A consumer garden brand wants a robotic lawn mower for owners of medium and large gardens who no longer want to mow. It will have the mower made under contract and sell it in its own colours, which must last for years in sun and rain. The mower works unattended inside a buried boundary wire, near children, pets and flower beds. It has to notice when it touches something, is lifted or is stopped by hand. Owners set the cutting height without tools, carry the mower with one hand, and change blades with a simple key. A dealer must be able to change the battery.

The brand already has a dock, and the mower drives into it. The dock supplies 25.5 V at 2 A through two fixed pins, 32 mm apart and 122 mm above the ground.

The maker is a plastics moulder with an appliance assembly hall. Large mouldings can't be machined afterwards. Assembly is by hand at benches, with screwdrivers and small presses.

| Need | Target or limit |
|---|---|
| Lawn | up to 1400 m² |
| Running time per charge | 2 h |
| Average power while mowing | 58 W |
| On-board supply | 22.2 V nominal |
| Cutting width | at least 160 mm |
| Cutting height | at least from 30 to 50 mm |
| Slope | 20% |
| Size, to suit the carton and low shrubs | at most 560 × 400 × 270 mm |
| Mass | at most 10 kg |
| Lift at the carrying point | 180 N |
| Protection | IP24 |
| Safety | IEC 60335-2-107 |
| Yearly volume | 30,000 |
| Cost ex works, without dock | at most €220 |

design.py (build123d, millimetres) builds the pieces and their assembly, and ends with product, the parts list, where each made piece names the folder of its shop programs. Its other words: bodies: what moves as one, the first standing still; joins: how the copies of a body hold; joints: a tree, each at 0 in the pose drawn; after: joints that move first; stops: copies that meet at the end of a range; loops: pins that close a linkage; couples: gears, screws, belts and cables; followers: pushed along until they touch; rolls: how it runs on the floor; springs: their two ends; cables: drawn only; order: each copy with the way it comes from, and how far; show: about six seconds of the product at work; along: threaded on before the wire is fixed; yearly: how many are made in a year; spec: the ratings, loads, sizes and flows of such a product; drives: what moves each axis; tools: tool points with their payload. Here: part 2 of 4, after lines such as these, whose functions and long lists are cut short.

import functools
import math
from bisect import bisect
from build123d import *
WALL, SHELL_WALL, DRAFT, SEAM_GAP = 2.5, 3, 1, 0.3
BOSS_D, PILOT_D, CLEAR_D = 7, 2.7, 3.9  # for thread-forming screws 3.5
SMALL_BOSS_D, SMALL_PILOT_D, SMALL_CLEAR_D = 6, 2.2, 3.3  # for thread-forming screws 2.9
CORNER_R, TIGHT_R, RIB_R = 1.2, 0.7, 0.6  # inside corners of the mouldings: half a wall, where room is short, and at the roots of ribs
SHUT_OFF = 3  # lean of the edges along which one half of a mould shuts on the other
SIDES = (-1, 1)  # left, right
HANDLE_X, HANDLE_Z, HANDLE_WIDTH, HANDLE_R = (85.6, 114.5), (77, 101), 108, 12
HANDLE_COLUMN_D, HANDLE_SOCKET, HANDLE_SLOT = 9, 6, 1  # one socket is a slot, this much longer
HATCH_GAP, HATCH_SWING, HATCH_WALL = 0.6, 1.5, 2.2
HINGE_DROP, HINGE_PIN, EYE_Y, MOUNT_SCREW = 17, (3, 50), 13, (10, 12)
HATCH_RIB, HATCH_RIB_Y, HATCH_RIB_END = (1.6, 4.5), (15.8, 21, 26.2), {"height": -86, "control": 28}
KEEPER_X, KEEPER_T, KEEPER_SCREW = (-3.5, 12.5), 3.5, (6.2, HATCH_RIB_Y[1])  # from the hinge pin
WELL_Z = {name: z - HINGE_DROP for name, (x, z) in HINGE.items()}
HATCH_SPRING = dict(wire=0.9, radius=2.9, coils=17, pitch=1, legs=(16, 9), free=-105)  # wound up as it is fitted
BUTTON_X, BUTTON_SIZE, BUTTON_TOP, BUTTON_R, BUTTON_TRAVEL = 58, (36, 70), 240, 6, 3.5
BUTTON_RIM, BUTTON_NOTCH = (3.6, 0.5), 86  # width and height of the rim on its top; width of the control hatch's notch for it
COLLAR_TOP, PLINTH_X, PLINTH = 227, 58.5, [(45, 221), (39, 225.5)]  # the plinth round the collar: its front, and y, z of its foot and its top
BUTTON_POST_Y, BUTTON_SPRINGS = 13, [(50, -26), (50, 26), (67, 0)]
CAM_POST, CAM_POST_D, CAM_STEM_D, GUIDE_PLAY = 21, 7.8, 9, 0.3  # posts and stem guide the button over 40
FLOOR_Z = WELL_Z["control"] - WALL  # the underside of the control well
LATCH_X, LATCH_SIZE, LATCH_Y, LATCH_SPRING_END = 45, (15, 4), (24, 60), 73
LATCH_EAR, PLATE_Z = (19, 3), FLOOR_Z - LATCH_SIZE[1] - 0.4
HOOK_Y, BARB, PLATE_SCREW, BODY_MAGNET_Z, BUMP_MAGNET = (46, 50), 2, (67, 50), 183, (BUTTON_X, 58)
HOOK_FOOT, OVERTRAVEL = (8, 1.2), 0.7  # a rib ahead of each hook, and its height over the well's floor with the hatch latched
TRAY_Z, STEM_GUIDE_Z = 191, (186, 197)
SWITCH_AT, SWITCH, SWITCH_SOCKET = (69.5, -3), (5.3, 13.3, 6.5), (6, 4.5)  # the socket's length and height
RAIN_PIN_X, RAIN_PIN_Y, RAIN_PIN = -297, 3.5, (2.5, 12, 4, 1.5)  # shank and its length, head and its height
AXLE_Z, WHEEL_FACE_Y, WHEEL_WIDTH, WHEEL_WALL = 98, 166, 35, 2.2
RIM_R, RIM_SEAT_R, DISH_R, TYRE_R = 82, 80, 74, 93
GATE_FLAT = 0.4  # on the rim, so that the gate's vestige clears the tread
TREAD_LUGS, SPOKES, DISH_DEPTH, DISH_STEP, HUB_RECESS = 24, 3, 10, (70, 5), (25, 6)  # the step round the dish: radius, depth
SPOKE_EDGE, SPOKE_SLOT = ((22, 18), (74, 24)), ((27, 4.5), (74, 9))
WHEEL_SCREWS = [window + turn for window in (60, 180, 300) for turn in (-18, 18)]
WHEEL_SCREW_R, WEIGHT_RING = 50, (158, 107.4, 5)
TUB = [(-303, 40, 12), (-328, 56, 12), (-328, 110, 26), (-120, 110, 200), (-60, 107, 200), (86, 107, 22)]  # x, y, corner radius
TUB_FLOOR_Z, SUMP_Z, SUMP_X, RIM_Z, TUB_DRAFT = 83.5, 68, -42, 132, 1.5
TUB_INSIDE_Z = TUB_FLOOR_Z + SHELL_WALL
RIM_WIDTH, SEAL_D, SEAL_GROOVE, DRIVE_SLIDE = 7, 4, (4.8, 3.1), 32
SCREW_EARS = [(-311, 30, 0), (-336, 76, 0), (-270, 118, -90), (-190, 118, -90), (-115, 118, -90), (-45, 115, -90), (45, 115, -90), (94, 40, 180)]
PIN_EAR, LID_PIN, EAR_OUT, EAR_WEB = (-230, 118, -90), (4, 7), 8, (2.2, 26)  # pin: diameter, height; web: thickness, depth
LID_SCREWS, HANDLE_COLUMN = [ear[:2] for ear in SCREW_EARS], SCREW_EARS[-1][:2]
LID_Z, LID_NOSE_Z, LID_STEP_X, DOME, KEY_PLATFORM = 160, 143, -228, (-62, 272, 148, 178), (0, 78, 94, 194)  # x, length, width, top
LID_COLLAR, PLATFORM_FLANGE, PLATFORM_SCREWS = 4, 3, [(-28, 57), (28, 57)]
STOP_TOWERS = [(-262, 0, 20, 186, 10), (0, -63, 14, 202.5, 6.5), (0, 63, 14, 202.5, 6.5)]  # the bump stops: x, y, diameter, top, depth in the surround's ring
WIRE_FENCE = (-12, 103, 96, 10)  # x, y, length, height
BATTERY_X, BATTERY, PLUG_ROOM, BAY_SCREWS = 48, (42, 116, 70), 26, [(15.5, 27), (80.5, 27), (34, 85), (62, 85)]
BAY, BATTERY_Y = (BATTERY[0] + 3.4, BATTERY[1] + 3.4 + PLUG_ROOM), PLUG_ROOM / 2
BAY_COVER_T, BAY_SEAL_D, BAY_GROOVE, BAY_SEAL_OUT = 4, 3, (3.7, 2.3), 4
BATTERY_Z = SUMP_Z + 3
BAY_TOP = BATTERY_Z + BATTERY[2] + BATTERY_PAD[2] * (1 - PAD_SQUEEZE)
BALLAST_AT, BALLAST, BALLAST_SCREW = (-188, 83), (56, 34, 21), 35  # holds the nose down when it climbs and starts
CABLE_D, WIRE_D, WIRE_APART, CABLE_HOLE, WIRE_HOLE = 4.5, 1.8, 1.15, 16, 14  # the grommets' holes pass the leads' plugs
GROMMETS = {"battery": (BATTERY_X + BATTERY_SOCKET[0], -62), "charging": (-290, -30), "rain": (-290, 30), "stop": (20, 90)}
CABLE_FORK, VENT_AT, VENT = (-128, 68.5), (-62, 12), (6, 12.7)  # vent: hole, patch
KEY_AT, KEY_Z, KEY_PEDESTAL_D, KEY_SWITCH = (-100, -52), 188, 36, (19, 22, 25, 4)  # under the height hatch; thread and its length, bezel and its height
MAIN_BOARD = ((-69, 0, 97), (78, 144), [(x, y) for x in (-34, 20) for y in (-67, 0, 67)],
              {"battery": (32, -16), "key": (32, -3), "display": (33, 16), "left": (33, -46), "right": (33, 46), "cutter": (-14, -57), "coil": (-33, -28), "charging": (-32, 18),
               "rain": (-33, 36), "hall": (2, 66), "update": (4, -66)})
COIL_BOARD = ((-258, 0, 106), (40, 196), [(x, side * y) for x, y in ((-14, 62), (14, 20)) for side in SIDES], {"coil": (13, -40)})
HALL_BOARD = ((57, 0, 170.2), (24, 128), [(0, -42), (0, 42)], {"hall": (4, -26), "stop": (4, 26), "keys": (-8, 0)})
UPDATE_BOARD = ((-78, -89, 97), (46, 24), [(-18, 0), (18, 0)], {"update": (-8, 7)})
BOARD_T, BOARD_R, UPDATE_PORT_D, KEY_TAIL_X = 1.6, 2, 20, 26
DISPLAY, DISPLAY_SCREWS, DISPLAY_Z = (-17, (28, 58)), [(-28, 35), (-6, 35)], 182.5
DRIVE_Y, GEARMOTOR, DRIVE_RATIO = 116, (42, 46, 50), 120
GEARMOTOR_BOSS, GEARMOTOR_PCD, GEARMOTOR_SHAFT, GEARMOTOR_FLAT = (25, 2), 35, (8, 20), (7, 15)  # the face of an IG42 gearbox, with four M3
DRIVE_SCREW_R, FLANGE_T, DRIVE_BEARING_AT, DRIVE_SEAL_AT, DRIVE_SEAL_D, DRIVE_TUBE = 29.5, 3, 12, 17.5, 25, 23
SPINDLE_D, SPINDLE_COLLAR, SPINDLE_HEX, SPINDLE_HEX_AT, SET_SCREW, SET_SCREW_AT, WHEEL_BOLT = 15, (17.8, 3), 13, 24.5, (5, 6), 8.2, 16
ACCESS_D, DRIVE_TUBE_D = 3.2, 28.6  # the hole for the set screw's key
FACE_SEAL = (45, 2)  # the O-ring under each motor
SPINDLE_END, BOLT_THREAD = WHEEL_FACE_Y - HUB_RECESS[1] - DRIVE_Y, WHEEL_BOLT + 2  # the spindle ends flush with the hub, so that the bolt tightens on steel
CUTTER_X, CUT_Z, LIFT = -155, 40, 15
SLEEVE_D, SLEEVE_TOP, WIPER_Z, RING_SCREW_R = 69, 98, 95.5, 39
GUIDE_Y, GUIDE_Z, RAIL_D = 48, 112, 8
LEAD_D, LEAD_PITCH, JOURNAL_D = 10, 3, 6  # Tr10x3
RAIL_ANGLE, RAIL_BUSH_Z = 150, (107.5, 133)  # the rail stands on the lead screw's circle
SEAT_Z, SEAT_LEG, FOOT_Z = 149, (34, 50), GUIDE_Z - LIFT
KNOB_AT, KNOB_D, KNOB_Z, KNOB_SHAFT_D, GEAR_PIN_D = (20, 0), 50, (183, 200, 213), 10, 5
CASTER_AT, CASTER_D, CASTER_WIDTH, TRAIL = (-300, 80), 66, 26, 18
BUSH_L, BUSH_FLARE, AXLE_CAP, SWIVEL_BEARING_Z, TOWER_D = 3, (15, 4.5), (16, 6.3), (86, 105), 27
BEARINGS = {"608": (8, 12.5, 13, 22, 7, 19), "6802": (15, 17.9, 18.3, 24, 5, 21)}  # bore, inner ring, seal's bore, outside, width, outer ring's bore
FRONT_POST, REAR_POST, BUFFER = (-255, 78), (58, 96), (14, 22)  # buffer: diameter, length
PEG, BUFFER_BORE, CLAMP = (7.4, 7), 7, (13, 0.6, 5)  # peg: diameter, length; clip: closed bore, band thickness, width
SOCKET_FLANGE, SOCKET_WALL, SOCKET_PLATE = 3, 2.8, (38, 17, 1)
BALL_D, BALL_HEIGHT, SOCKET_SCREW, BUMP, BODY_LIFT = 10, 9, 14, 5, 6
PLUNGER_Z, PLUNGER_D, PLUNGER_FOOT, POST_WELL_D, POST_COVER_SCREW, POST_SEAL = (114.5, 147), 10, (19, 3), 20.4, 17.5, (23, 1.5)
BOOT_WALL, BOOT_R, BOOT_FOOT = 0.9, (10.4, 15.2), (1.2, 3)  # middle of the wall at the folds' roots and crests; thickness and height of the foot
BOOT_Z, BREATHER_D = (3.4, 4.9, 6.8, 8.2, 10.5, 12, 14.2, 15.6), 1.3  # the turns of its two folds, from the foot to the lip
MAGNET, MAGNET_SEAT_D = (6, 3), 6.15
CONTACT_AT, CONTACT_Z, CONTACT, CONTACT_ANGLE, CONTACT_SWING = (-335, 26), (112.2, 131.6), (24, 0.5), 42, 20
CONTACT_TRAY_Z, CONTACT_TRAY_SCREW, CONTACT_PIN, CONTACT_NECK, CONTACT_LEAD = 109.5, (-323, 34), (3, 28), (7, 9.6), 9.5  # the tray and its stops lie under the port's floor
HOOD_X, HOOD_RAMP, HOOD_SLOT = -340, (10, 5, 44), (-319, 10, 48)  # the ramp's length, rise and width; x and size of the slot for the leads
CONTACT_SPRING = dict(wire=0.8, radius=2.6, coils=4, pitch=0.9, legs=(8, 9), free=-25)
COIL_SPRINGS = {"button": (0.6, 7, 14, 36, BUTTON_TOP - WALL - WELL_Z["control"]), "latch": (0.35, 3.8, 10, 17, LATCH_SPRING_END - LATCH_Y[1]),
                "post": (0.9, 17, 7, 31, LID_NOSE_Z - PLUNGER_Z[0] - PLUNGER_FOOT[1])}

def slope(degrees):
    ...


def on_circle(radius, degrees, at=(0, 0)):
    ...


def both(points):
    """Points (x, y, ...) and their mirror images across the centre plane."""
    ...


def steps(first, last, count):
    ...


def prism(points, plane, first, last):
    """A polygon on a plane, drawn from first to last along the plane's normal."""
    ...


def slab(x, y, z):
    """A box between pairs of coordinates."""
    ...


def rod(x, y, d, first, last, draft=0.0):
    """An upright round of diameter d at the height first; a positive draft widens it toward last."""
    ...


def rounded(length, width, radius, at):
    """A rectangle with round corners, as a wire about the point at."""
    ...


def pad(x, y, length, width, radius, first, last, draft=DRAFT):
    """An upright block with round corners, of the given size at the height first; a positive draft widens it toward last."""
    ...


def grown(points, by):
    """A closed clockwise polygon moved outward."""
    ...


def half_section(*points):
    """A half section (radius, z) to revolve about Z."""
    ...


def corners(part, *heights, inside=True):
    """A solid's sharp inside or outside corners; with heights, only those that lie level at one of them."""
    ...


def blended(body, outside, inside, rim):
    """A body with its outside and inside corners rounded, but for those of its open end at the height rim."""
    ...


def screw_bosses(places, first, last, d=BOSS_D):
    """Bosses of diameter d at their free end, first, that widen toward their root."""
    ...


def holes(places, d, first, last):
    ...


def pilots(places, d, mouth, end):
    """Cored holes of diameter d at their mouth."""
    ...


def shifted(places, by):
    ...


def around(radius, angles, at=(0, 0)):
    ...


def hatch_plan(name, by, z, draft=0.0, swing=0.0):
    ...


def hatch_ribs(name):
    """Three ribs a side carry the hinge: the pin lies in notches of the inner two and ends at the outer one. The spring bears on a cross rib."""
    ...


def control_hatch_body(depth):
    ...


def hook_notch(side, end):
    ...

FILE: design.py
def make_control_hatch():
    catch = FLOOR_Z - LATCH_SIZE[1] - 0.3
    inner, outer = HOOK_Y
    with BuildPart() as p:
        add(control_hatch_body(0))
        add(control_hatch_body(HATCH_WALL), mode=Mode.SUBTRACT)
        add(hatch_plan("control", 0, (215, 240)), mode=Mode.INTERSECT)
        add(pad(BUTTON_X + 10, 0, BUTTON_SIZE[0] + 28, BUTTON_NOTCH, 2, 210, 240, 0), mode=Mode.SUBTRACT)
        add(hatch_ribs("control"))
        for side in SIDES:  # hooks for the latch bolts
            add(pad(LATCH_X - 1, side * (inner + outer + BARB) / 2, 2.4, outer + BARB - inner, 0.4, catch - 4.5, 235, DRAFT / 2) & control_hatch_body(HATCH_WALL / 2))
            add(prism([(side * y, z) for y, z in ((outer + BARB + 1, catch + 0.4), (outer + BARB + 1, catch - 5), (outer - 1.6, catch - 5))], Plane.YZ, LATCH_X - 4, LATCH_X + 2), mode=Mode.SUBTRACT)
            add(hook_notch(side, outer + BARB + 1), mode=Mode.SUBTRACT)
        for side in SIDES:  # pressed shut, the hatch lands on these feet just after the bolts have caught
            add(pad(LATCH_X - 1 - HOOK_FOOT[0] / 2, side * (inner + outer) / 2, *HOOK_FOOT, 0.4, WELL_Z["control"] + OVERTRAVEL, 235, DRAFT / 2) & control_hatch_body(HATCH_WALL / 2))
    return p.part


def make_hinge_mount():
    """About the hinge's axis. The hatch opens until it meets the front of the two legs."""
    foot, base = -HINGE_DROP, 3
    with BuildPart() as p:
        with BuildSketch(Plane.XY.offset(foot)):
            with Locations((3.5, 0)):
                RectangleRounded(21, 2 * EYE_Y + 8, 3)
            Rectangle(2 * HATCH_SPRING["radius"] + HATCH_SPRING["wire"], 20, mode=Mode.SUBTRACT)
        extrude(amount=base)
        with BuildSketch(Plane.XZ) as leg:
            Circle(3.4)
            Polygon((-3.35, 0.6), (-6.2, foot + 1), (6.2, foot + 1), (3.35, 0.6), align=None)
            Circle(HINGE_PIN[0] / 2 + 0.12, mode=Mode.SUBTRACT)
        legs = extrude(leg.sketch, amount=EYE_Y + 3, both=True, mode=Mode.PRIVATE)
        add([legs & pad(0, side * EYE_Y, 16, 2.8, 0.4, 4, foot, DRAFT * 0.6) for side in SIDES])
        add(screw_bosses(both([MOUNT_SCREW]), foot + 8, foot + 1, SMALL_BOSS_D))
        add(holes(both([MOUNT_SCREW]), SMALL_PILOT_D, foot, foot + 8), mode=Mode.SUBTRACT)
    return p.part


def make_hinge_keeper():
    """About the hinge's axis. Screwed under the hatch's ribs, it shuts the pin in; its screws face the user when the hatch is open."""
    (front, heel), inner, outer = KEEPER_X, HATCH_RIB_Y[0] - HATCH_RIB[0] / 2, HATCH_RIB_Y[-1] + HATCH_RIB[0] / 2
    with BuildPart() as p:
        with BuildSketch(Plane.XY.offset(-HINGE_PIN[0] / 2)):
            with Locations(((front + heel) / 2, 0)):
                RectangleRounded(heel - front, 2 * outer, 2)
            with Locations((front, 0)):
                RectangleRounded(2 * (heel - front - 4), 2 * inner, 2, mode=Mode.SUBTRACT)
        extrude(amount=-KEEPER_T, taper=DRAFT)
        add(holes(both([KEEPER_SCREW]), SMALL_CLEAR_D, 0, -2 * KEEPER_T), mode=Mode.SUBTRACT)
    return p.part


def torsion_spring(wire, radius, coils, pitch, legs, free):
    """Coils about Z from z = 0, whose legs stand square to each other: the first comes in along +y at +x, the last leaves along -x."""
    helix = Edge.make_helix(pitch, pitch * (coils + 0.25), radius)
    first, last = helix @ 0, helix @ 1
    turns = steps(0, 1, coils + 1)
    path = [Edge.make_line(first - Vector(0, legs[0]), first), *(helix.trim(a, b) for a, b in zip(turns, turns[1:])), Edge.make_line(last, last - Vector(legs[1], 0))]
    with BuildPart() as p:
        with BuildSketch(Plane(path[0] @ 0, z_dir=path[0] % 0)):
            Circle(wire / 2)
        sweep(path=Wire(path))
    return p.part


def make_hatch_spring():
    return torsion_spring(**HATCH_SPRING)


def coil_spring(name):
    wire, outside, _, _, fitted = COIL_SPRINGS[name]
    with BuildPart() as p:
        revolve(half_section((outside / 2 - wire, 0), (outside / 2, 0), (outside / 2, fitted), (outside / 2 - wire, fitted)), Axis.Z)
    return p.part


def make_button_spring():
    return coil_spring("button")


def make_latch_spring():
    return coil_spring("latch")


def make_post_spring():
    return coil_spring("post")


def button_body(depth):
    foot = WELL_Z["control"] + BUTTON_TRAVEL
    with BuildPart() as p:
        add(pad(BUTTON_X, 0, BUTTON_SIZE[0] - 2 * depth, BUTTON_SIZE[1] - 2 * depth, BUTTON_R - depth, BUTTON_TOP - depth, foot - depth, DRAFT if not depth else DRAFT * 1.1))
        fillet(p.edges().group_by(Axis.Z)[-1], max(2.5 - depth, 0.6))
        if not depth:
            fillet(p.edges().group_by(Axis.Z)[0], CORNER_R)  # clear of the corner in its well
    return p.part


def make_stop_button():
    posts = both([(BUTTON_X, BUTTON_POST_Y)])
    with BuildPart() as p:
        add(button_body(0))
        add(button_body(WALL), mode=Mode.SUBTRACT)
        add([pad(BUTTON_X + 2, side * (BUTTON_SIZE[1] / 2 + 1), 9, 4.2, 0.8, BUTTON_TOP + 1, COLLAR_TOP - BUTTON_TRAVEL, -DRAFT) for side in SIDES], mode=Mode.SUBTRACT)  # a flute in each end
        add(pad(BUTTON_X, 0, *(size - 2 * BUTTON_RIM[0] for size in BUTTON_SIZE), BUTTON_R - BUTTON_RIM[0], BUTTON_TOP, BUTTON_TOP - BUTTON_RIM[1], -45), mode=Mode.SUBTRACT)
        add(screw_bosses(posts, FLOOR_Z + CAM_POST, BUTTON_TOP - 1))
        add([rod(x, y, 5.2, BUTTON_TOP - 1, BUTTON_TOP - WALL - 3) for x, y in BUTTON_SPRINGS])
        add(pilots(posts, PILOT_D, FLOOR_Z + CAM_POST, BUTTON_TOP - WALL - 1) + holes(BUTTON_SPRINGS, 2.6, BUTTON_TOP - WALL - 3, BUTTON_TOP - WALL), mode=Mode.SUBTRACT)
    return p.part


def make_cam_ring():
    """Screwed under the button's posts: it guides the button and keeps it in, presses the stop switch, carries a magnet and wedges the latch bolts apart."""
    t, tip, posts = LATCH_SIZE[1], LATCH_Y[0], both([(BUTTON_X, BUTTON_POST_Y)])
    with BuildPart() as p:
        with BuildSketch(Plane.YZ.offset(LATCH_X - LATCH_SIZE[0] / 2 + 1)):
            Polygon((-tip, FLOOR_Z), (-tip, FLOOR_Z - 0.4), (t - 0.9 - tip, FLOOR_Z - t + 0.5), (tip - t + 0.9, FLOOR_Z - t + 0.5), (tip, FLOOR_Z - 0.4), (tip, FLOOR_Z), align=None)
        extrude(amount=BUTTON_X - LATCH_X + 13)
        add(pad(SWITCH_AT[0] - 2.5, 0, 10, 5.4, 1, FLOOR_Z, FLOOR_Z - t + 0.5, -DRAFT))
        add(screw_bosses([(BUTTON_X, 0)], BODY_MAGNET_Z, FLOOR_Z - 1, CAM_STEM_D) + screw_bosses(posts, FLOOR_Z + CAM_POST, FLOOR_Z - 1, CAM_POST_D))
        add([rod(BUTTON_X, 0, MAGNET_SEAT_D, BODY_MAGNET_Z, BODY_MAGNET_Z + MAGNET[1]), rod(BUTTON_X, 0, 4.8, BODY_MAGNET_Z + 2, FLOOR_Z + 1, -DRAFT / 2)], mode=Mode.SUBTRACT)
        add(pilots(posts, CLEAR_D + 0.3, FLOOR_Z + CAM_POST, FLOOR_Z - t), mode=Mode.SUBTRACT)
    return p.part


def make_latch_bolt():
    """Along +y from the centre plane, with its top at z = 0: a ramp for the cam ring, a window for the hook, a peg for the spring, and ears that stop on the guides' ends."""
    (width, t), (tip, end) = LATCH_SIZE, LATCH_Y
    with BuildPart() as p:
        with BuildSketch(Plane.YZ):
            Polygon((tip + 0.2, 0), (tip - t + 0.6, 0.4 - t), (tip - t + 0.6, -t), (end, -t), (end, 0), align=None)
        extrude(amount=width / 2, both=True)
        with BuildSketch(Plane.YZ):
            Polygon((HOOK_Y[0] - 4.4, 0), (HOOK_Y[0] - 4.2, -t), (HOOK_Y[1] + 0.3, -t), (HOOK_Y[1] + 0.3, 1 - t), (HOOK_Y[1] + 3.3, 0), align=None)
        extrude(amount=5.2, both=True, mode=Mode.SUBTRACT)
        add(slab((-LATCH_EAR[0] / 2, LATCH_EAR[0] / 2), (end - LATCH_EAR[1], end), (-t, 0)))
        with BuildSketch(Plane.XZ.offset(-end)):
            with Locations((0, -t / 2)):
                Rectangle(2, 2)
        extrude(amount=-3)
    return p.part


def plate_window():
    """The room for the cam ring, down to the tray's floor."""
    return pad(LATCH_X - LATCH_SIZE[0] / 2 + 20, 0, 40, 2 * LATCH_Y[0] + 1, 1, PLATE_Z, TRAY_Z, -SHUT_OFF)


def make_retaining_plate():
    """Holds the latch bolts with their springs loaded. Its tray guides the cam ring's stem and seats the stop switch; two stalks carry the bump magnets."""
    width, top, window, magnets = LATCH_SIZE[0], PLATE_Z, LATCH_Y[0] + 0.5, both([BUMP_MAGNET])
    guide, channel = (window + 3, LATCH_Y[1] - LATCH_EAR[1] - 0.2), (LATCH_Y[1] + BUTTON_TRAVEL + 0.6, LATCH_SPRING_END + 1)
    pocket = (SWITCH[0] + 0.2, SWITCH[1] + 0.2)
    with BuildPart() as p:
        with BuildSketch(Plane.XY.offset(top)):
            with Locations((LATCH_X, 0)):
                RectangleRounded(width + 8, 2 * LATCH_SPRING_END + 5, 2)
            with Locations((BUTTON_X, 0)):
                RectangleRounded(15, 2 * BUMP_MAGNET[1] + 13, 7)
            with Locations(*both([PLATE_SCREW])):
                RectangleRounded(14, 12, 4)
                Circle(CLEAR_D / 2, mode=Mode.SUBTRACT)
            with Locations(*((LATCH_X - 1, side * (sum(HOOK_Y) + BARB) / 2) for side in SIDES)):
                RectangleRounded(9, 8.6, 1, mode=Mode.SUBTRACT)
        extrude(amount=-WALL)
        add(pad(BUTTON_X, 0, 14, 2 * (window + WALL), 1, top - 1, TRAY_Z - WALL, -DRAFT))
        add(plate_window(), mode=Mode.SUBTRACT)
        add([rod(BUTTON_X, 0, CAM_STEM_D + 6, TRAY_Z, z, -DRAFT) for z in STEM_GUIDE_Z])
        add([pad(SWITCH_AT[0] - 1, SWITCH_AT[1], pocket[0] + 5.6, pocket[1] + 3.6, 1, TRAY_Z, z, -DRAFT) for z in (TRAY_Z - WALL, TRAY_Z + 4.5)])
        add([pad(*SWITCH_AT, *pocket, 0.3, TRAY_Z, top), pad(SWITCH_AT[0], SWITCH_AT[1] + SWITCH[1] / 2, pocket[0] + 0.2, 6, 0.3, TRAY_Z + SWITCH[2] - SWITCH_SOCKET[1] - 0.2, top),
             rod(BUTTON_X, 0, CAM_STEM_D + 0.05 + GUIDE_PLAY, STEM_GUIDE_Z[0], top, DRAFT / 2)], mode=Mode.SUBTRACT)
        add(screw_bosses(magnets, BODY_MAGNET_Z, top - 1, MAGNET[0] + 3))
        add(holes(magnets, MAGNET_SEAT_D, BODY_MAGNET_Z, BODY_MAGNET_Z + MAGNET[1]) + pilots(magnets, 5, top, BODY_MAGNET_Z + 2), mode=Mode.SUBTRACT)
        for side in SIDES:
            for out, t, (first, last) in ((width / 2 + 1.25, 2, guide), (COIL_SPRINGS["latch"][1] / 2 + 1, 1.6, channel)):
                add([pad(LATCH_X + way * out, side * (first + last) / 2, t, last - first, 0.5, top, FLOOR_Z, -DRAFT / 2) for way in (-1, 1)])
            add(pad(LATCH_X, side * (LATCH_SPRING_END + 1), width - 2, 2, 0.5, top, FLOOR_Z, -DRAFT / 2))
    return p.part


def make_rain_pin():
    d, length, head, height = RAIN_PIN
    with BuildPart() as p:
        revolve(half_section((0, -length), (d / 2 - 0.3, -length), (d / 2 + 0.04, 0.8 - length), (d / 2 + 0.04, 0), (head / 2, 0), (head / 2, height), (0, height)), Axis.Z)
        fillet(p.edges().group_by(Axis.Z)[-1], 1)
    return p.part


def make_ball_socket():
    """A rubber cup that snaps over a ball head, about the ball's centre. Two bosses pass its flange."""
    r = BALL_D / 2
    with BuildPart() as p:
        with BuildSketch():
            SlotCenterToCenter(2 * SOCKET_SCREW, BOSS_D + 5)
            Circle(r + SOCKET_WALL + 0.4)
        extrude(amount=-SOCKET_FLANGE)
        with BuildSketch(Plane.XZ):
            Circle(r + SOCKET_WALL)
            Rectangle(10, 10, align=(Align.MIN, Align.MIN), mode=Mode.INTERSECT)
        revolve(axis=Axis.Z)
        Sphere(r + 0.1, mode=Mode.SUBTRACT)
        add(holes([(way * SOCKET_SCREW, 0) for way in (-1, 1)], BOSS_D, -SOCKET_FLANGE - 1, 1), mode=Mode.SUBTRACT)
    return p.part


def make_socket_plate():
    """Screwed against the bosses, it carries the cup's flange and lip."""
    length, width, t = SOCKET_PLATE
    with BuildPart() as p:
        with BuildSketch():
            RectangleRounded(length, width, 4)
            Circle(BALL_D / 2 + 0.75, mode=Mode.SUBTRACT)
            with GridLocations(2 * SOCKET_SCREW, 0, 2, 1):
                Circle(CLEAR_D / 2, mode=Mode.SUBTRACT)
        extrude(amount=t)
    return p.part


def tub_plan(by, z):
    """The chassis' outline at the height z, moved outward from the wall's outside at the rim."""
    rows = [*TUB, *((x, -y, r) for x, y, r in TUB[::-1])]
    points = grown([row[:2] for row in rows], by)
    face = Face(Wire.make_polygon([(*q, z) for q in points]))
    for before, point, after, row in zip(points[-1:] + points[:-1], points, points[1:] + points[:1], rows):
        convex = (Vector(point) - Vector(before)).cross(Vector(after) - Vector(point)).Z < 0
        face = face.fillet_2d(row[2] + (by if convex else -by), [face.vertices().sort_by_distance((*point, z))[0]])
    return face.outer_wire()


def tub_band(inner, outer, low, high):
    return Solid.extrude(Face(tub_plan(outer, low), [tub_plan(inner, low)]), (0, 0, high - low))


def drafted_plan(depth, far):
    """The tub's or the lid's wall from just past the rim to the height far."""
    near = RIM_Z - math.copysign(depth, far - RIM_Z)
    return Solid.make_loft([tub_plan(-depth - (z - RIM_Z) * math.copysign(slope(TUB_DRAFT), far - RIM_Z), z) for z in (near, far)], ruled=True)


@functools.cache
def tub_body(depth):
    with BuildPart() as p:
        add(drafted_plan(depth, SUMP_Z + depth))
        add(prism([(-400, 0), (-400, TUB_FLOOR_Z + depth), (SUMP_X + depth / 2, TUB_FLOOR_Z + depth), (SUMP_X + 10 + depth / 2, SUMP_Z - 1 + depth), (SUMP_X + 10, 0)], Plane.XZ, -130, 130), mode=Mode.SUBTRACT)
    return p.part


def bay(depth):
    """The battery's bay, open below."""
    return pad(BATTERY_X, 0, BAY[0] + 2 * depth, BAY[1] + 2 * depth, 3 + depth, SUMP_Z - 1 + (depth > 0) * 2, BAY_TOP + depth, -DRAFT)


def on_drive(side):
    """A wheel drive's frame: z runs outward along the axle from the gearbox's face."""
    return Plane((0, side * DRIVE_Y, AXLE_Z), x_dir=(1, 0, 0), z_dir=(0, side, 0)).location


def drive_screws():
    return around(DRIVE_SCREW_R, range(45, 360, 90))


def drive_bore():
    return rod(0, 0, GEARMOTOR[0] + 1.2, 1, TUB[-1][1] - DRIVE_Y - 6, -DRAFT / 2)


def board_screws(board):
    return shifted(board[2], board[0])


def rail_at(x=0):
    return on_circle(GUIDE_Y, RAIL_ANGLE, (x, 0))


def seat_legs():
    return both([(way * SEAT_LEG[0], SEAT_LEG[1]) for way in (-1, 1)])


def ring_screws():
    return around(RING_SCREW_R, range(0, 360, 120))

def ballast_screws():
    return both([(BALLAST_AT[0] + way * BALLAST_SCREW, BALLAST_AT[1]) for way in (-1, 1)])


def rim_ear(x, y, turn, side):
    """Widens the rim round a boss, and carries it on a web down to the wall."""
    (t, deep), low, place = EAR_WEB, RIM_Z - SEAL_GROOVE[1] - 2, Pos(x, side * y) * Rot(0, 0, side * turn)
    foot = HANDLE_Z[1] + HANDLE_SOCKET + 0.5 if (x, y) == HANDLE_COLUMN else RIM_Z - 12
    web = pad(EAR_OUT / 2 + 0.8, 0, EAR_OUT + 1.6, t, 0.5, RIM_Z - deep, low + 1, DRAFT / 2) & prism([(-1, RIM_Z), (-1, foot), (EAR_OUT + 2, max(foot - 14, HANDLE_Z[1] + HANDLE_SOCKET + 0.5)), (EAR_OUT + 2, RIM_Z)], Plane.XZ, -5, 5)
    return [place * web, place * prism([(-2.6, -2.6), (2, -8), (2, 8), (-2.6, 2.6)], Plane.XY, low, RIM_Z)]


def make_tub():
    floor, reach = TUB_FLOOR_Z + 1, DRIVE_Y - TUB[-1][1] + 2
    groove, deep = (RIM_WIDTH - WALL - SEAL_GROOVE[0]) / 2, RIM_Z - SEAL_GROOVE[1]
    screws = [*((board_screws(board), board[0][2], True) for board in (MAIN_BOARD, COIL_BOARD, UPDATE_BOARD)), (shifted(seat_legs(), (CUTTER_X, 0)), FOOT_Z + 3, False),
              (ballast_screws(), TUB_INSIDE_Z + 0.5 + BALLAST[2] - 6, False), (shifted(ring_screws(), (CUTTER_X, 0)), SLEEVE_TOP, True)]
    with BuildPart() as p:
        add(blended(tub_body(0), SHELL_WALL, SHELL_WALL / 2, RIM_Z))
        add(blended(tub_body(SHELL_WALL), SHELL_WALL / 2, SHELL_WALL / 2, RIM_Z + SHELL_WALL), mode=Mode.SUBTRACT)
        # Rim, with draft under it where the slides run; seal groove and the lid's screw bosses
        add(tub_band(-WALL + 0.2, RIM_WIDTH, deep - 2, RIM_Z))
        fillet(corners(p.part, deep - 2), SHELL_WALL / 2)
        add([prism([(side * (TUB[-1][1] + y), deep + z) for y, z in ((-1, -1.5), (-1, -2.5), (RIM_WIDTH - 0.2, -2.1), (RIM_WIDTH - 0.2, -1.5))], Plane.YZ, -DRIVE_SLIDE - 1, DRIVE_SLIDE + 1) for side in SIDES])
        add([part for ear in (*SCREW_EARS, PIN_EAR) for side in SIDES for part in rim_ear(*ear, side)])
        add([rod(x, y, BOSS_D + 1, RIM_Z, RIM_Z - 12, -DRAFT) for x, y in both([*LID_SCREWS[:-1], PIN_EAR[:2]])] + [rod(x, y, HANDLE_COLUMN_D, HANDLE_Z[1], RIM_Z, DRAFT) for x, y in both([HANDLE_COLUMN])])
        add([rod(x, y, LID_PIN[0], *z, draft) for x, y in both([PIN_EAR[:2]]) for z, draft in (((RIM_Z + WALL, RIM_Z - 1), DRAFT / 2), ((RIM_Z + WALL, RIM_Z + LID_PIN[1]), -12))])  # these lead the lid down
        add(tub_band(groove, groove + SEAL_GROOVE[0], deep, RIM_Z + 1), mode=Mode.SUBTRACT)
        fillet(corners(p.part, deep), TIGHT_R)
        add(pilots(both(LID_SCREWS[:-1]), PILOT_D, RIM_Z, RIM_Z - 10) + pilots(both([PIN_EAR[:2]]), BOSS_D - 3, RIM_Z - 12, RIM_Z - WALL), mode=Mode.SUBTRACT)
        add(pilots(both([HANDLE_COLUMN]), PILOT_D, RIM_Z, RIM_Z - 14) + pilots(both([HANDLE_COLUMN]), PILOT_D, HANDLE_Z[1], RIM_Z - 16), mode=Mode.SUBTRACT)
        # Battery bay
        add(blended(bay(WALL), WALL, CORNER_R, SUMP_Z + 1))
        fillet(corners(p.part, SUMP_Z + SHELL_WALL), CORNER_R)
        add(screw_bosses(both(BAY_SCREWS), SUMP_Z + 13, SUMP_Z + 1))
        add([blended(bay(0), CORNER_R, WALL, SUMP_Z - 1), *pilots(both(BAY_SCREWS), PILOT_D, SUMP_Z, SUMP_Z + 11), rod(*GROMMETS["battery"], CABLE_HOLE, BAY_TOP - 1, BAY_TOP + 4)], mode=Mode.SUBTRACT)
        add([pad(BATTERY_X + way * (BAY[0] / 2 - 3.2), BATTERY_Y - BATTERY[1] / 2 - 1.8, 7.6, 1.6, 0.5, BATTERY_Z + 16, BAY_TOP + 1, DRAFT / 2) for way in (-1, 1)])  # these keep the pack out of the plug's room
        # Seats of the wheel drives, formed by slides
        for side in SIDES:
            add([on_drive(side) * q for q in (rod(0, 0, GEARMOTOR[0] + 9, 0, -reach, DRAFT), *screw_bosses(drive_screws(), 0, -reach, BOSS_D + 2))])
            add([on_drive(side) * q for q in (drive_bore(), *pilots(drive_screws(), PILOT_D, 0, 0.5 - reach))], mode=Mode.SUBTRACT)
        fillet([edge for edge in corners(p.part) if abs(edge.center().X) < DRIVE_SLIDE and all(-2.5 < abs((edge @ s).Y) - TUB[-1][1] < 0 and SUMP_Z + 4 < (edge @ s).Z < deep - 4 for s in (0, 1))], TIGHT_R)
        # Caster towers, with a bearing seat at each end
        bore, width = BEARINGS["608"][3] - 0.08, BEARINGS["608"][4]
        for x, y in both([CASTER_AT]):
            add(rod(x, y, TOWER_D, SWIVEL_BEARING_Z[1] + width, floor, DRAFT / 2))
            add(Pos(x, y) * Solid.revolve(half_section((0, 80), (bore / 2 + 0.6, 80), (bore / 2 + 0.6, TUB_FLOOR_Z + 1), (bore / 2, SWIVEL_BEARING_Z[0]), (bore / 2, SWIVEL_BEARING_Z[0] + width),
                                                  (bore / 2 - 1.4, SWIVEL_BEARING_Z[0] + width), (bore / 2 - 1.2, SWIVEL_BEARING_Z[1]), (bore / 2, SWIVEL_BEARING_Z[1]),
                                                  (bore / 2, SWIVEL_BEARING_Z[1] + width - 0.5), (bore / 2 + 0.5, SWIVEL_BEARING_Z[1] + width), (0, SWIVEL_BEARING_Z[1] + width)), 360, Axis.Z), mode=Mode.SUBTRACT)
        # Sleeve of the lifting cylinder, with a ledge for the wiper; seats of lead screw and rail
        sleeve = SLEEVE_D / 2
        add(Pos(CUTTER_X, 0) * Solid.revolve(half_section((0, floor), (sleeve + WALL + 0.15, floor), (sleeve + WALL, SLEEVE_TOP), (0, SLEEVE_TOP)), 360, Axis.Z))
        add(Pos(CUTTER_X, 0) * Solid.revolve(half_section((0, TUB_FLOOR_Z - 1), (sleeve + 0.1, TUB_FLOOR_Z - 1), (sleeve, WIPER_Z - WALL), (sleeve - 1.9, WIPER_Z - WALL), (sleeve - 1.9, WIPER_Z),
                                                          (sleeve, WIPER_Z), (sleeve, SLEEVE_TOP), (0, SLEEVE_TOP)), 360, Axis.Z), mode=Mode.SUBTRACT)
        add([rod(CUTTER_X, GUIDE_Y, JOURNAL_D + 6, FOOT_Z, floor, DRAFT),
             rod(*rail_at(CUTTER_X), RAIL_D + 5, RAIL_BUSH_Z[0] - LIFT - 0.5, floor, DRAFT)])
        add([rod(CUTTER_X, GUIDE_Y, JOURNAL_D + 0.15, TUB_INSIDE_Z, FOOT_Z + 1, DRAFT / 2),
             rod(*rail_at(CUTTER_X), RAIL_D + 0.15, TUB_INSIDE_Z, FOOT_Z, DRAFT / 2), rod(*UPDATE_BOARD[0][:2], UPDATE_PORT_D, TUB_FLOOR_Z - 1, TUB_FLOOR_Z + 4)], mode=Mode.SUBTRACT)
        fillet(corners(p.part, TUB_INSIDE_Z).filter_by(lambda edge: edge.length > math.pi * (RAIL_D + 1)), CORNER_R)
        for places, top, small in screws:
            add(screw_bosses(places, top, floor, SMALL_BOSS_D if small else BOSS_D))
        add([hole for places, top, small in screws for hole in pilots(places, SMALL_PILOT_D if small else PILOT_D, top, TUB_INSIDE_Z)], mode=Mode.SUBTRACT)
        # Forks that carry the leads along the sides, and floor ribs
        add([pad(x, y, 1.6, 11, 0.5, RIM_Z - 0.5, floor, DRAFT / 2) - pad(x, y, 8, 5.4, 0.5, RIM_Z - 18, RIM_Z) for x, y in both([CABLE_FORK])])
        add([pad(x, 0, 1.5, 2 * half, 0.3, TUB_INSIDE_Z + 5, floor, DRAFT / 2) for x, half in ((-284, 60), (-232, 104), (-208, 58), (-110, 74))])
        fillet(corners(p.part, TUB_INSIDE_Z).filter_by(GeomType.LINE).filter_by(lambda edge: edge.length > 100), RIB_R)
    return p.part


def cord(path, d):
    with BuildPart() as p:
        with BuildSketch(Plane(path @ 0, z_dir=path % 0)):
            Circle(d / 2)
        sweep(path=path)
    return p.part


def make_chassis_seal():
    return cord(tub_plan((RIM_WIDTH - WALL) / 2, 0), SEAL_D)


def dome(size, radius, depth, foot):
    x, length, width, top = size
    return pad(x, 0, length - 2 * depth, width - 2 * depth, radius - depth, top - depth, foot, 3)


@functools.cache
def lid_body(depth):
    with BuildPart() as p:
        add(drafted_plan(depth, LID_Z - depth))
        add(prism([(-400, 200), (-400, LID_NOSE_Z - depth), (LID_STEP_X + depth / 2, LID_NOSE_Z - depth), (LID_STEP_X + 12 + depth / 2, LID_Z + 1 - depth), (LID_STEP_X + 12, 200)], Plane.XZ, -130, 130), mode=Mode.SUBTRACT)
        add(dome(DOME, 14, depth, LID_Z - 5))
        add([rod(x, y, d - 2 * depth, top - depth, LID_NOSE_Z - 5, DRAFT / 2) for x, y, d, top, _ in STOP_TOWERS] + [rod(*KEY_AT, KEY_PEDESTAL_D - 2 * depth, KEY_Z - depth, DOME[3] - 5, DRAFT)])
    return p.part


def wire_grommets():
    """Where the charging, rain and stop wires pass the lid's face."""
    return [(*GROMMETS[name], z) for name, z in (("charging", LID_NOSE_Z), ("rain", LID_NOSE_Z), ("stop", LID_Z))]


def post_cover_screws():
    return both([(FRONT_POST[0] + way * POST_COVER_SCREW, FRONT_POST[1]) for way in (-1, 1)])


def hood_ramp(low, high):
    """Leads the dock's tongue from the port's roof down under the hood; between two heights over the hood's underside."""
    length, rise, width = HOOD_RAMP
    line = [(HOOD_X + 1, RIM_Z), (HOOD_X, RIM_Z), (HOOD_X - length, RIM_Z + rise)]
    return prism([(x, z + low) for x, z in line] + [(x, z + high) for x, z in line[::-1]], Plane.XZ, -width / 2, width / 2)


def make_lid():
    knob, top = (CUTTER_X + KNOB_AT[0], KNOB_AT[1]), DOME[3]
    hall = board_screws(HALL_BOARD)
    with BuildPart() as p:
        add(blended(lid_body(0), WALL, CORNER_R, RIM_Z))
        add(blended(lid_body(WALL), CORNER_R, WALL, RIM_Z - WALL), mode=Mode.SUBTRACT)
        # Flange, screw ears and the hood over the charging plates
        with BuildSketch(Plane.XY.offset(RIM_Z)):
            add(Face(tub_plan(RIM_WIDTH, 0)))
            with Locations(*both([*LID_SCREWS, PIN_EAR[:2]])):
                Circle(BOSS_D / 2 + 1.5)
            with Locations((HOOD_X + 17, 0)):
                RectangleRounded(34, 2 * CONTACT_TRAY_SCREW[1] + 26, 5)
            add(Face(tub_plan(-1, 0)), mode=Mode.SUBTRACT)
            with Locations(*both(LID_SCREWS)):
                Circle(CLEAR_D / 2, mode=Mode.SUBTRACT)
            with Locations(*both([PIN_EAR[:2]])):
                Circle(LID_PIN[0] / 2 + 0.15, mode=Mode.SUBTRACT)
            with Locations((HOOD_SLOT[0], 0)):
                RectangleRounded(*HOOD_SLOT[1:], 3, mode=Mode.SUBTRACT)
        extrude(amount=WALL)
        fillet(corners(p.part, RIM_Z + WALL), CORNER_R)
        add(hood_ramp(0, WALL))
        add(screw_bosses(both([CONTACT_TRAY_SCREW]), CONTACT_TRAY_Z + WALL, RIM_Z + 1) + screw_bosses(both([CONTACT_AT]), RIM_Z + 2 * WALL, RIM_Z + 1))
        add(pilots(both([CONTACT_TRAY_SCREW]), PILOT_D, CONTACT_TRAY_Z + WALL, RIM_Z) + pilots(both([CONTACT_AT]), CONTACT_PIN[0] + 0.2, RIM_Z, RIM_Z + WALL + 0.2), mode=Mode.SUBTRACT)
        # Wells of the front posts, with grooves for their O-rings; pegs of the rear posts; a fence that keeps the stop wires from the wheel
        for x, y in both([FRONT_POST]):
            add([rod(x, y, POST_WELL_D + 4.4, PLUNGER_Z[0] - 2, LID_NOSE_Z - 1, DRAFT / 2), rod(x, y, POST_SEAL[0] + 7.4, LID_NOSE_Z - WALL - 1, LID_NOSE_Z - 1, DRAFT)])
        fillet(corners(p.part, LID_NOSE_Z - WALL - 1), CORNER_R)
        x, y, length, height = WIRE_FENCE
        add(pad(x, y, length, 1.5, 0.5, LID_Z + height, LID_Z - 1, DRAFT / 2))
        add(screw_bosses(post_cover_screws(), LID_NOSE_Z - 10, LID_NOSE_Z - 1, BOSS_D + 1))
        add([Pos(x, y, LID_Z) * peg() for x, y in both([REAR_POST])])
        add([rod(x, y, POST_WELL_D, PLUNGER_Z[0], LID_NOSE_Z + 1, DRAFT / 2) for x, y in both([FRONT_POST])] + pilots(post_cover_screws(), PILOT_D, LID_NOSE_Z, LID_NOSE_Z - 8), mode=Mode.SUBTRACT)
        fillet(corners(p.part, PLUNGER_Z[0]), (POST_WELL_D - PLUNGER_FOOT[0]) / 2)
        add([Pos(x, y) * Solid.revolve(face_groove(POST_SEAL, LID_NOSE_Z, -1), 360, Axis.Z) for x, y in both([FRONT_POST])], mode=Mode.SUBTRACT)
        # Collars for the knob shaft's O-ring and the key platform; holes for the grommets and the key switch
        length, width = KEY_PLATFORM[1] - 2 * WALL + 0.4, KEY_PLATFORM[2] - 2 * WALL + 0.4
        add([rod(*knob, KNOB_SHAFT_D + 7.4, top + LID_COLLAR, top - 1, DRAFT), pad(KEY_PLATFORM[0], 0, length, width, 4, top + LID_COLLAR, top - 1, 3)])
        fillet(corners(p.part, top), CORNER_R)
        add([rod(*knob, KNOB_SHAFT_D + 0.4, top - 4, top + 1), rod(*knob, KNOB_SHAFT_D + 3.3, top + 1, top + 5),
             rod(*knob, KNOB_SHAFT_D + 0.4, top - WALL + 1, top - WALL, 45), rod(*KEY_AT, KEY_SWITCH[0] + 0.2, KEY_Z - 4, KEY_Z + 1),
             *(rod(x, y, WIRE_HOLE, z - 4, z + 1) for x, y, z in wire_grommets()),
             pad(KEY_PLATFORM[0], 0, length - 2 * WALL, width - 2 * WALL, 2, top - WALL - 1, top + LID_COLLAR + 1)], mode=Mode.SUBTRACT)
        add(screw_bosses(hall, HALL_BOARD[0][2] + BOARD_T, top - 1, SMALL_BOSS_D) + screw_bosses(hall, top + 4.3, top - 1, SMALL_BOSS_D) + screw_bosses(both(PLATFORM_SCREWS), top - 13, top - 1))
        add(pilots(hall, SMALL_PILOT_D, HALL_BOARD[0][2] + BOARD_T, top + 2.5) + pilots(both(PLATFORM_SCREWS), PILOT_D, top, top - 11) + holes([VENT_AT], VENT[0], top - 4, top + 1), mode=Mode.SUBTRACT)
    return p.part


def platform_seal_path(by, z):
    return rounded(KEY_PLATFORM[1] + 2 * by, KEY_PLATFORM[2] + 2 * by, 6 + by, (KEY_PLATFORM[0], 0, z))


def make_key_platform():
    """Lifts display and keypad to the window in the control well."""
    foot, top, display = DOME[3], KEY_PLATFORM[3], both(DISPLAY_SCREWS)
    with BuildPart() as p:
        with BuildSketch(Plane.XY.offset(foot)):
            add(Face(platform_seal_path(7.5, 0)))
            with Locations(*both(PLATFORM_SCREWS)):
                Circle(5.5)
                Circle(CLEAR_D / 2, mode=Mode.SUBTRACT)
        extrude(amount=PLATFORM_FLANGE)
        add(dome(KEY_PLATFORM, 6, 0, foot + 1))
        fillet(corners(p.part, top, inside=False), WALL)
        add(dome(KEY_PLATFORM, 6, WALL, foot - 1), mode=Mode.SUBTRACT)
        fillet(p.faces().sort_by(Axis.Z)[0].inner_wires().sort_by(SortBy.LENGTH)[-1].edges(), WALL)  # clear of the root of the lid's collar
        fillet(corners(p.part, foot + PLATFORM_FLANGE, top - WALL), CORNER_R)
        add(Solid.extrude(Face(platform_seal_path(5.2, foot), [platform_seal_path(2.8, foot)]), (0, 0, 1.6)), mode=Mode.SUBTRACT)
        add(screw_bosses(display, DISPLAY_Z + BOARD_T, top - 1, SMALL_BOSS_D))
        add([pad(DISPLAY[0], 0, DISPLAY[1][0] + 1, DISPLAY[1][1] + 1, 1, top - 3, top + 1, 0), pad(KEY_TAIL_X, 0, 3.4, 28, 1, top - 3, top + 1, 0),
             *pilots(display, SMALL_PILOT_D, DISPLAY_Z + BOARD_T, top - 1.5)], mode=Mode.SUBTRACT)
    return p.part


def make_platform_seal():
    return cord(platform_seal_path(4, 0), 2)


def bay_seal_path(by, z):
    return rounded(BAY[0] + 2 * by, BAY[1] + 2 * by, 3 + by, (BATTERY_X, 0, z))


def battery_cover_size():
    return 2 * (BATTERY_X - BAY_SCREWS[0][0]) + 8, 2 * BAY_SCREWS[-1][1] + 12


def make_battery_cover():
    with BuildPart() as p:
        with BuildSketch(Plane.XY.offset(SUMP_Z)):
            with Locations((BATTERY_X, 0)):
                RectangleRounded(*battery_cover_size(), 12)
        extrude(amount=-BAY_COVER_T, taper=DRAFT)
        add(holes(both(BAY_SCREWS), CLEAR_D, SUMP_Z, SUMP_Z - BAY_COVER_T), mode=Mode.SUBTRACT)
        outer, inner = (bay_seal_path(BAY_SEAL_OUT + way * BAY_GROOVE[0] / 2, SUMP_Z) for way in (1, -1))
        add(Solid.extrude(Face(outer, [inner]), (0, 0, -BAY_GROOVE[1])), mode=Mode.SUBTRACT)
        add(pad(BATTERY_X, 0, BAY[0] - 2, BAY[1] - 2, 3, SUMP_Z - WALL, SUMP_Z - BAY_COVER_T - 1, 10), mode=Mode.SUBTRACT)
        add([pad(BATTERY_X + way * 12, BATTERY_Y, 1.6, BATTERY[1] - 10, 0.5, SUMP_Z, BATTERY_Z, -DRAFT) for way in (-1, 1)])  # these hold the pack up
    return p.part


def make_battery_seal():
    return cord(bay_seal_path(BAY_SEAL_OUT, 0), BAY_SEAL_D)


def make_ballast():
    length, width, height = BALLAST
    with BuildPart() as p:
        add(pad(0, 0, length, width, 5, height, 0, -2))
        add(pad(0, 0, 2 * BALLAST_SCREW + 14, 16, 7.5, height, height - 6, -2))
        fillet([edge for edge in p.edges().filter_by(Axis.Y) if abs(edge.center().Z - height + 6) < 0.1 and abs(edge.center().X) < length / 2], 2.5)
        add(holes([(way * BALLAST_SCREW, 0) for way in (-1, 1)], 4.5, 0, height), mode=Mode.SUBTRACT)
    return p.part


def make_port_plug():
    r = UPDATE_PORT_D / 2 + 0.3  # it is squeezed into the port
    with BuildPart() as p:
        revolve(half_section((0, -2), (r + 3, -2), (r + 3, 0), (r, 0), (r, SHELL_WALL), (r + 0.5, SHELL_WALL + 0.4), (r - 0.8, SHELL_WALL + 2.5), (r - 2, SHELL_WALL + 2.5), (r - 2.2, 0), (0, 0)), Axis.Z)
    return p.part


def grommet(hole_d, places, d):
    """Threaded on to its leads before their plugs are crimped. Its waist is squeezed into the wall's hole, and its bores grip the leads."""
    hole, waist, flange = (hole_d / 2 + more for more in (0, 0.3, 1.5))
    with BuildPart() as p:
        revolve(half_section((0, -2), (hole - 0.4, -2), (waist + 0.5, -0.4), (waist + 0.5, 0), (waist, 0), (waist, WALL), (flange, WALL), (flange - 0.3, WALL + 2), (0, WALL + 2)), Axis.Z)
        revolve(half_section((hole - 3.4, -2), (hole - 2, -2), (hole - 2.2, WALL - 0.5), (hole - 3.2, WALL - 0.5)), Axis.Z, mode=Mode.SUBTRACT)  # lets the bead give way
        add(holes(places, 0.9 * d, -3, WALL + 3), mode=Mode.SUBTRACT)
    return p.part


def make_cable_grommet():
    return grommet(CABLE_HOLE, [(0, 0)], CABLE_D)


def make_wire_grommet():
    return grommet(WIRE_HOLE, [(side * WIRE_APART, side * WIRE_APART) for side in SIDES], WIRE_D)


def bare_board(board):
    with BuildPart() as p:
        with BuildSketch():
            RectangleRounded(*board[1], BOARD_R)
            with Locations(*board[2]):
                Circle(1.6, mode=Mode.SUBTRACT)
        extrude(amount=BOARD_T)
    return p.part


def make_main_board():
    return bare_board(MAIN_BOARD)


def make_coil_board():
    return bare_board(COIL_BOARD)


def make_hall_board():
    return bare_board(HALL_BOARD)


def make_update_board():
    return bare_board(UPDATE_BOARD)


# ---- Charging contacts

def make_contact_tray():
    """Under the lid's hood: seats for the two shafts, posts that end the plates' swing, and posts that the springs bear on."""
    top, seat, r = CONTACT_TRAY_Z + WALL, RIM_Z + WALL - CONTACT_PIN[1], CONTACT_PIN[0] / 2 + 0.1
    with BuildPart() as p:
        with BuildSketch(Plane.XY.offset(top)):
            with Locations((HOOD_X + 12, 0)):
                RectangleRounded(24, 2 * CONTACT_TRAY_SCREW[1] + 9, 4)
            with Locations(*both([CONTACT_TRAY_SCREW])):
                Circle(CLEAR_D / 2, mode=Mode.SUBTRACT)
        extrude(amount=-WALL)
        add(screw_bosses(both([CONTACT_AT]), seat - 1.5, top - 1, 6.5))
        add(holes(both([CONTACT_AT]), CONTACT_PIN[0] + 0.15, seat, top), mode=Mode.SUBTRACT)
        for side in SIDES:
            shut = on_contact(side) * Pos(CONTACT[0] - 6, -side * (r + CONTACT[1] + 1.5))
            swung = on_contact(side) * Rot(0, 0, side * CONTACT_SWING) * Pos(CONTACT[0] - 6, side * (1.5 - r))
            tail = contact_spring_place(side) * Pos(CONTACT_SPRING["radius"] + CONTACT_SPRING["wire"] / 2 + 1.5, 2 - CONTACT_SPRING["legs"][0])
            add([rod(place.position.X, place.position.Y, 3, top - 1, top + high, -DRAFT / 2) for place, high in ((shut, 3.5), (swung, 3.5), (tail, 5))])
    return p.part


def on_contact(side):
    """A charging plate's frame: x runs from its shaft along the plate."""
    return Pos(CONTACT_AT[0], side * CONTACT_AT[1]) * Rot(0, 0, -side * CONTACT_ANGLE)


def contact_spring_place(side):
    height = CONTACT_SPRING["pitch"] * (CONTACT_SPRING["coils"] + 0.25)
    return on_contact(side) * Pos(0, 0, CONTACT_Z[0] + 0.4 + height * (side < 0)) * Rot(90 - 90 * side, 0, 0) * Rot(0, 0, 191.8)


def make_charging_plate():
    """A strip whose narrow neck is curled round its shaft, about the middle of its height."""
    (length, t), (neck, narrow), r = CONTACT, CONTACT_NECK, CONTACT_PIN[0] / 2 + 0.1
    with BuildPart() as p:
        with BuildSketch():
            Circle(r + t)
            Circle(r, mode=Mode.SUBTRACT)
            Polygon((0, 0), (0, -9), (9, -9), (9, 0), align=None, mode=Mode.SUBTRACT)
            with Locations((0, -r - t)):
                Rectangle(neck, t, align=(Align.MIN, Align.MIN))
        extrude(amount=narrow / 2, both=True)
        with BuildSketch(Plane.XZ.offset(r)):
            with Locations(((length + neck) / 2, 0)):
                RectangleRounded(length - neck, CONTACT_Z[1] - CONTACT_Z[0], 1)
            with Locations((CONTACT_LEAD, 0)):
                Circle(0.9, mode=Mode.SUBTRACT)  # for the lead, which is soldered on from behind
        extrude(amount=t)
    return p.part


def make_contact_spring():
    return torsion_spring(**CONTACT_SPRING)


# ---- Body posts

def make_plunger():
    """Rises in its well when the body is lifted, and takes its magnet away from a Hall sensor."""
    height, (foot, t), r = PLUNGER_Z[1] - PLUNGER_Z[0], PLUNGER_FOOT, PLUNGER_D / 2
    with BuildPart() as p:
        revolve(half_section((MAGNET_SEAT_D / 2, 0), (foot / 2, 0), (foot / 2, t), (r + 0.15, t), (r - 0.15, height), (0, height), (0, height - 2), (2.1, height - 2), (2.4, MAGNET[1]), (MAGNET_SEAT_D / 2, MAGNET[1])), Axis.Z)
        add(Pos(0, 0, height) * peg())
    return p.part


def peg():
    """A hollow peg for the rubber buffer."""
    r, length = PEG[0] / 2, PEG[1]
    return Solid.revolve(half_section((1.5, 0), (r + 0.05, 0), (r + 0.02, length - 1), (r - 0.6, length), (1.6, length)), 360, Axis.Z)


def make_buffer():
    """A length of rubber hose: it bends when the body meets something, and sets it straight again."""
    return ring(BUFFER_BORE, BUFFER[0], 0, BUFFER[1])


def make_post_cover():
    """From the lid's face: it holds the spring down and guides the plunger, which stops at its collar."""
    r, collar = PLUNGER_D / 2 + 0.3, PLUNGER_Z[0] + PLUNGER_FOOT[1] + BODY_LIFT - LID_NOSE_Z
    with BuildPart() as p:
        with BuildSketch():
            Circle(15)
            SlotCenterToCenter(2 * POST_COVER_SCREW, 11)
            with GridLocations(2 * POST_COVER_SCREW, 0, 2, 1):
                Circle(CLEAR_D / 2, mode=Mode.SUBTRACT)
        extrude(amount=WALL)
        add([rod(0, 0, 2 * r + 3.4, collar, 1, DRAFT / 2), rod(0, 0, 21, 1, WALL + 3)])
        add([rod(0, 0, 2 * r - 0.25, WALL + 1, collar - 1, DRAFT / 2), rod(0, 0, BUFFER[0] + 2.5, WALL + 0.5, WALL + 4)], mode=Mode.SUBTRACT)
    return p.part


def boot_body():
    """A bellows from the post cover's collar to a lip on the rubber buffer, between its two clips."""
    (root, crest), lip = BOOT_R, BUFFER[0] / 2 - 0.3
    with BuildPart() as p:
        with BuildSketch(Plane.XZ):
            with BuildLine():
                FilletPolyline((root, 0), *zip((root, crest, crest, root, root, crest, crest, lip + 1), BOOT_Z), (lip, BOOT_Z[-1]), radius=1)
            trace(line_width=BOOT_WALL)
            with Locations((root - BOOT_WALL / 2, 0)):
                Rectangle(*BOOT_FOOT, align=(Align.MIN, Align.MIN))
        revolve(axis=Axis.Z)
    return p.part


def make_dust_boot():
    """Its folds are deep and soft, so that the chassis' weight draws the plunger out. It breathes through a hole in the shelter of the upper fold."""
    with BuildPart() as p:
        add(boot_body())
        with BuildSketch(Plane.XZ):
            with Locations((0, (BOOT_Z[3] + BOOT_Z[4]) / 2)):
                Circle(BREATHER_D / 2)
        extrude(amount=BOOT_R[1], mode=Mode.SUBTRACT)
    return p.part


def make_ball_head():
    with BuildPart() as p:
        revolve(half_section((0, 0), (BUFFER[0] / 2, 0), (BUFFER[0] / 2, 1.6), (3, 3), (3, BALL_HEIGHT), (0, BALL_HEIGHT)), Axis.Z)
        with Locations((0, 0, BALL_HEIGHT)):
            Sphere(BALL_D / 2)
        add(Rot(180, 0, 0) * peg())
        add(rod(0, 0, 3.3, -PEG[1], BALL_HEIGHT + 2.5, -DRAFT / 2), mode=Mode.SUBTRACT)
    return p.part


# ---- Wheel drives

def face_groove(seal, z, way):
    """For an O-ring (bore, cord), which it squeezes by 22%."""
    bore, d = seal
    r, width, floor = (bore - 0.2 * d) / 2, 1.3 * d, z + way * 0.775 * d
    return half_section((r, z), (r + width, z), (r + width, floor), (r, floor))


def access_hole(reach):
    return Plane.YZ * rod(0, SET_SCREW_AT, ACCESS_D, 10, reach)


def make_drive_flange():
    """Carries the gearmotor, the spindle's bearing and its seal, and is screwed to the tub over an O-ring."""
    seat, boss = BEARINGS["6802"][3] / 2, GEARMOTOR_BOSS[0] / 2
    with BuildPart() as p:
        with BuildSketch():
            RectangleRounded(*[DRIVE_SCREW_R * math.sqrt(2) + 12] * 2, 6)
            with Locations(*drive_screws()):
                Circle(CLEAR_D / 2, mode=Mode.SUBTRACT)
            with PolarLocations(GEARMOTOR_PCD / 2, 4):
                Circle(1.7, mode=Mode.SUBTRACT)
        extrude(amount=FLANGE_T)
        add(rod(0, 0, DRIVE_TUBE_D, DRIVE_TUBE, 1, DRAFT / 2))
        revolve(half_section((0, 0), (boss + 0.1, 0), (boss + 0.05, GEARMOTOR_BOSS[1] + 0.2), (10.7, 3), (10.6, DRIVE_BEARING_AT), (seat - 0.045, DRIVE_BEARING_AT), (seat, DRIVE_SEAL_AT - 0.4),
                             (DRIVE_SEAL_D / 2 - 0.05, DRIVE_SEAL_AT), (DRIVE_SEAL_D / 2, DRIVE_TUBE - 0.5), (DRIVE_SEAL_D / 2 + 0.4, DRIVE_TUBE), (0, DRIVE_TUBE)), Axis.Z, mode=Mode.SUBTRACT)
        revolve(face_groove(FACE_SEAL, 0, 1), Axis.Z, mode=Mode.SUBTRACT)
        add(access_hole(DRIVE_TUBE_D), mode=Mode.SUBTRACT)
    return p.part


def make_access_plug():
    """Shuts the flange's hole once the set screw is tight. Its head lies on z = 0, and its stem is squeezed into the hole."""
    r = ACCESS_D / 2 + 0.2
    with BuildPart() as p:
        revolve(half_section((0, -3.3), (r - 0.5, -3.3), (r, -2.6), (r, 0), (r + 0.7, 0), (r + 0.5, 1.4), (0, 1.4)), Axis.Z)
    return p.part


def make_spindle():
    """Turned; on the gearmotor's flat by a set screw, in the wheel by its hexagon."""
    r, (collar, start), shaft = SPINDLE_D / 2, SPINDLE_COLLAR, GEARMOTOR_SHAFT
    with BuildPart() as p:
        revolve(half_section((shaft[0] / 2, start), (collar / 2, start), (collar / 2, DRIVE_BEARING_AT), (r, DRIVE_BEARING_AT), (r, SPINDLE_END - 0.8), (r - 0.8, SPINDLE_END),
                        (4, SPINDLE_END), (4, SPINDLE_END - BOLT_THREAD), (3.4, SPINDLE_END - BOLT_THREAD), (3.4, shaft[1] + 2.4), (shaft[0] / 2, shaft[1] + 2)), Axis.Z)
        with BuildSketch(Plane.XY.offset(SPINDLE_HEX_AT)):
            Circle(collar / 2)
            RegularPolygon(SPINDLE_HEX / 2, 6, major_radius=False, mode=Mode.SUBTRACT)
        extrude(amount=SPINDLE_END, mode=Mode.SUBTRACT)
        with BuildSketch(Plane.YZ):
            with Locations((0, SET_SCREW_AT)):
                Circle(SET_SCREW[0] / 2)  # M5
        extrude(amount=collar, mode=Mode.SUBTRACT)
    return p.part

def wheel_pockets(depth):
    """The windows between the spoke pairs and the slots in them, sunk into the wheel's face."""
    def drawn(face, z, less):
        wire = face.outer_wire()
        return Pos(0, 0, z) * (wire.offset_2d(depth - less) if abs(depth - less) > 1e-6 else wire)

    (inner, outer), (slot_in, slot_out) = SPOKE_EDGE, SPOKE_SLOT
    turn = 360 / SPOKES
    with BuildSketch() as window:
        edge = [Vector(inner) + (Vector(outer) - Vector(inner)) * s for s in (-0.3, 1.6)]
        other = [Vector(q.X, -q.Y).rotate(Axis.Z, turn) for q in edge]
        apex = Axis(edge[0], edge[1] - edge[0]).intersect(Plane(origin=(0, 0, 0), z_dir=(*on_circle(1, turn / 2 + 90), 0)))
        Polygon(apex, edge[1], on_circle(150, turn / 2), other[1], align=None)
        Circle(DISH_R, mode=Mode.INTERSECT)
        fillet(window.vertices().sort_by_distance((0, 0))[0], 20)
        fillet(window.vertices().sort_by_distance((0, 0))[-2:], 2.5)
    with BuildSketch() as slot:
        Polygon((slot_in[0], -slot_in[1]), (slot_out[0] + 8, -slot_out[1] - 0.8), (slot_out[0] + 8, slot_out[1] + 0.8), slot_in, align=None)
        Circle(DISH_R, mode=Mode.INTERSECT)
        fillet(slot.vertices(), 2)
    r, z = DISH_STEP[0] + depth, -DISH_STEP[1] - depth
    step = Solid.revolve(half_section((r, z), (RIM_R, z), (RIM_R, z - DISH_DEPTH), (r - 1, z - DISH_DEPTH)), 360, Axis.Z)
    pockets = [Solid.make_loft([drawn(s.face(), -DISH_DEPTH - depth, 1.2), drawn(s.face(), 1, 0)], ruled=True) - step for s in (window, slot)]
    return [pocket.rotate(Axis.Z, k * turn) for pocket in pockets for k in range(SPOKES)] + [rod(0, 0, HUB_RECESS[0] + 2 * depth, -HUB_RECESS[1] - depth, 1, 3)]


def make_outer_core():
    t, back = WHEEL_WALL, WEIGHT_RING[2] + WALL - WHEEL_WIDTH
    with BuildPart() as p:
        revolve(half_section((0, 0), (DISH_R + 3.5, 0), (DISH_R + 3.9, -0.8), (DISH_R + 4.7, -0.8), (DISH_R + 5.1, 0), (RIM_R - 0.6, 0), (RIM_R, -0.6), (RIM_R, -WALL),
                        (RIM_SEAT_R, -WALL), (RIM_SEAT_R - 0.3, back), (0, back)), Axis.Z)
        add(wheel_pockets(0), mode=Mode.SUBTRACT)
        add(rod(0, 0, 2 * (RIM_SEAT_R - t), back - 1, -t, -DRAFT / 2).cut(*wheel_pockets(t)), mode=Mode.SUBTRACT)
        fillet(corners(p.part, -t, -DISH_STEP[1], -HUB_RECESS[1], -DISH_DEPTH), TIGHT_R)
        add(slab((RIM_R - GATE_FLAT, TYRE_R), (-RIM_R, RIM_R), (-WALL, 0)), mode=Mode.SUBTRACT)
        add(screw_bosses(around(WHEEL_SCREW_R, WHEEL_SCREWS), WALL - WHEEL_WIDTH, -DISH_DEPTH - 1))
        add(pilots(around(WHEEL_SCREW_R, WHEEL_SCREWS), PILOT_D, WALL - WHEEL_WIDTH, -DISH_DEPTH - t), mode=Mode.SUBTRACT)
        with BuildSketch(Plane.XY.offset(-HUB_RECESS[1])):
            RegularPolygon(SPINDLE_HEX / 2 + 0.1, 6, major_radius=False)
        extrude(amount=-t, mode=Mode.SUBTRACT)
    return p.part
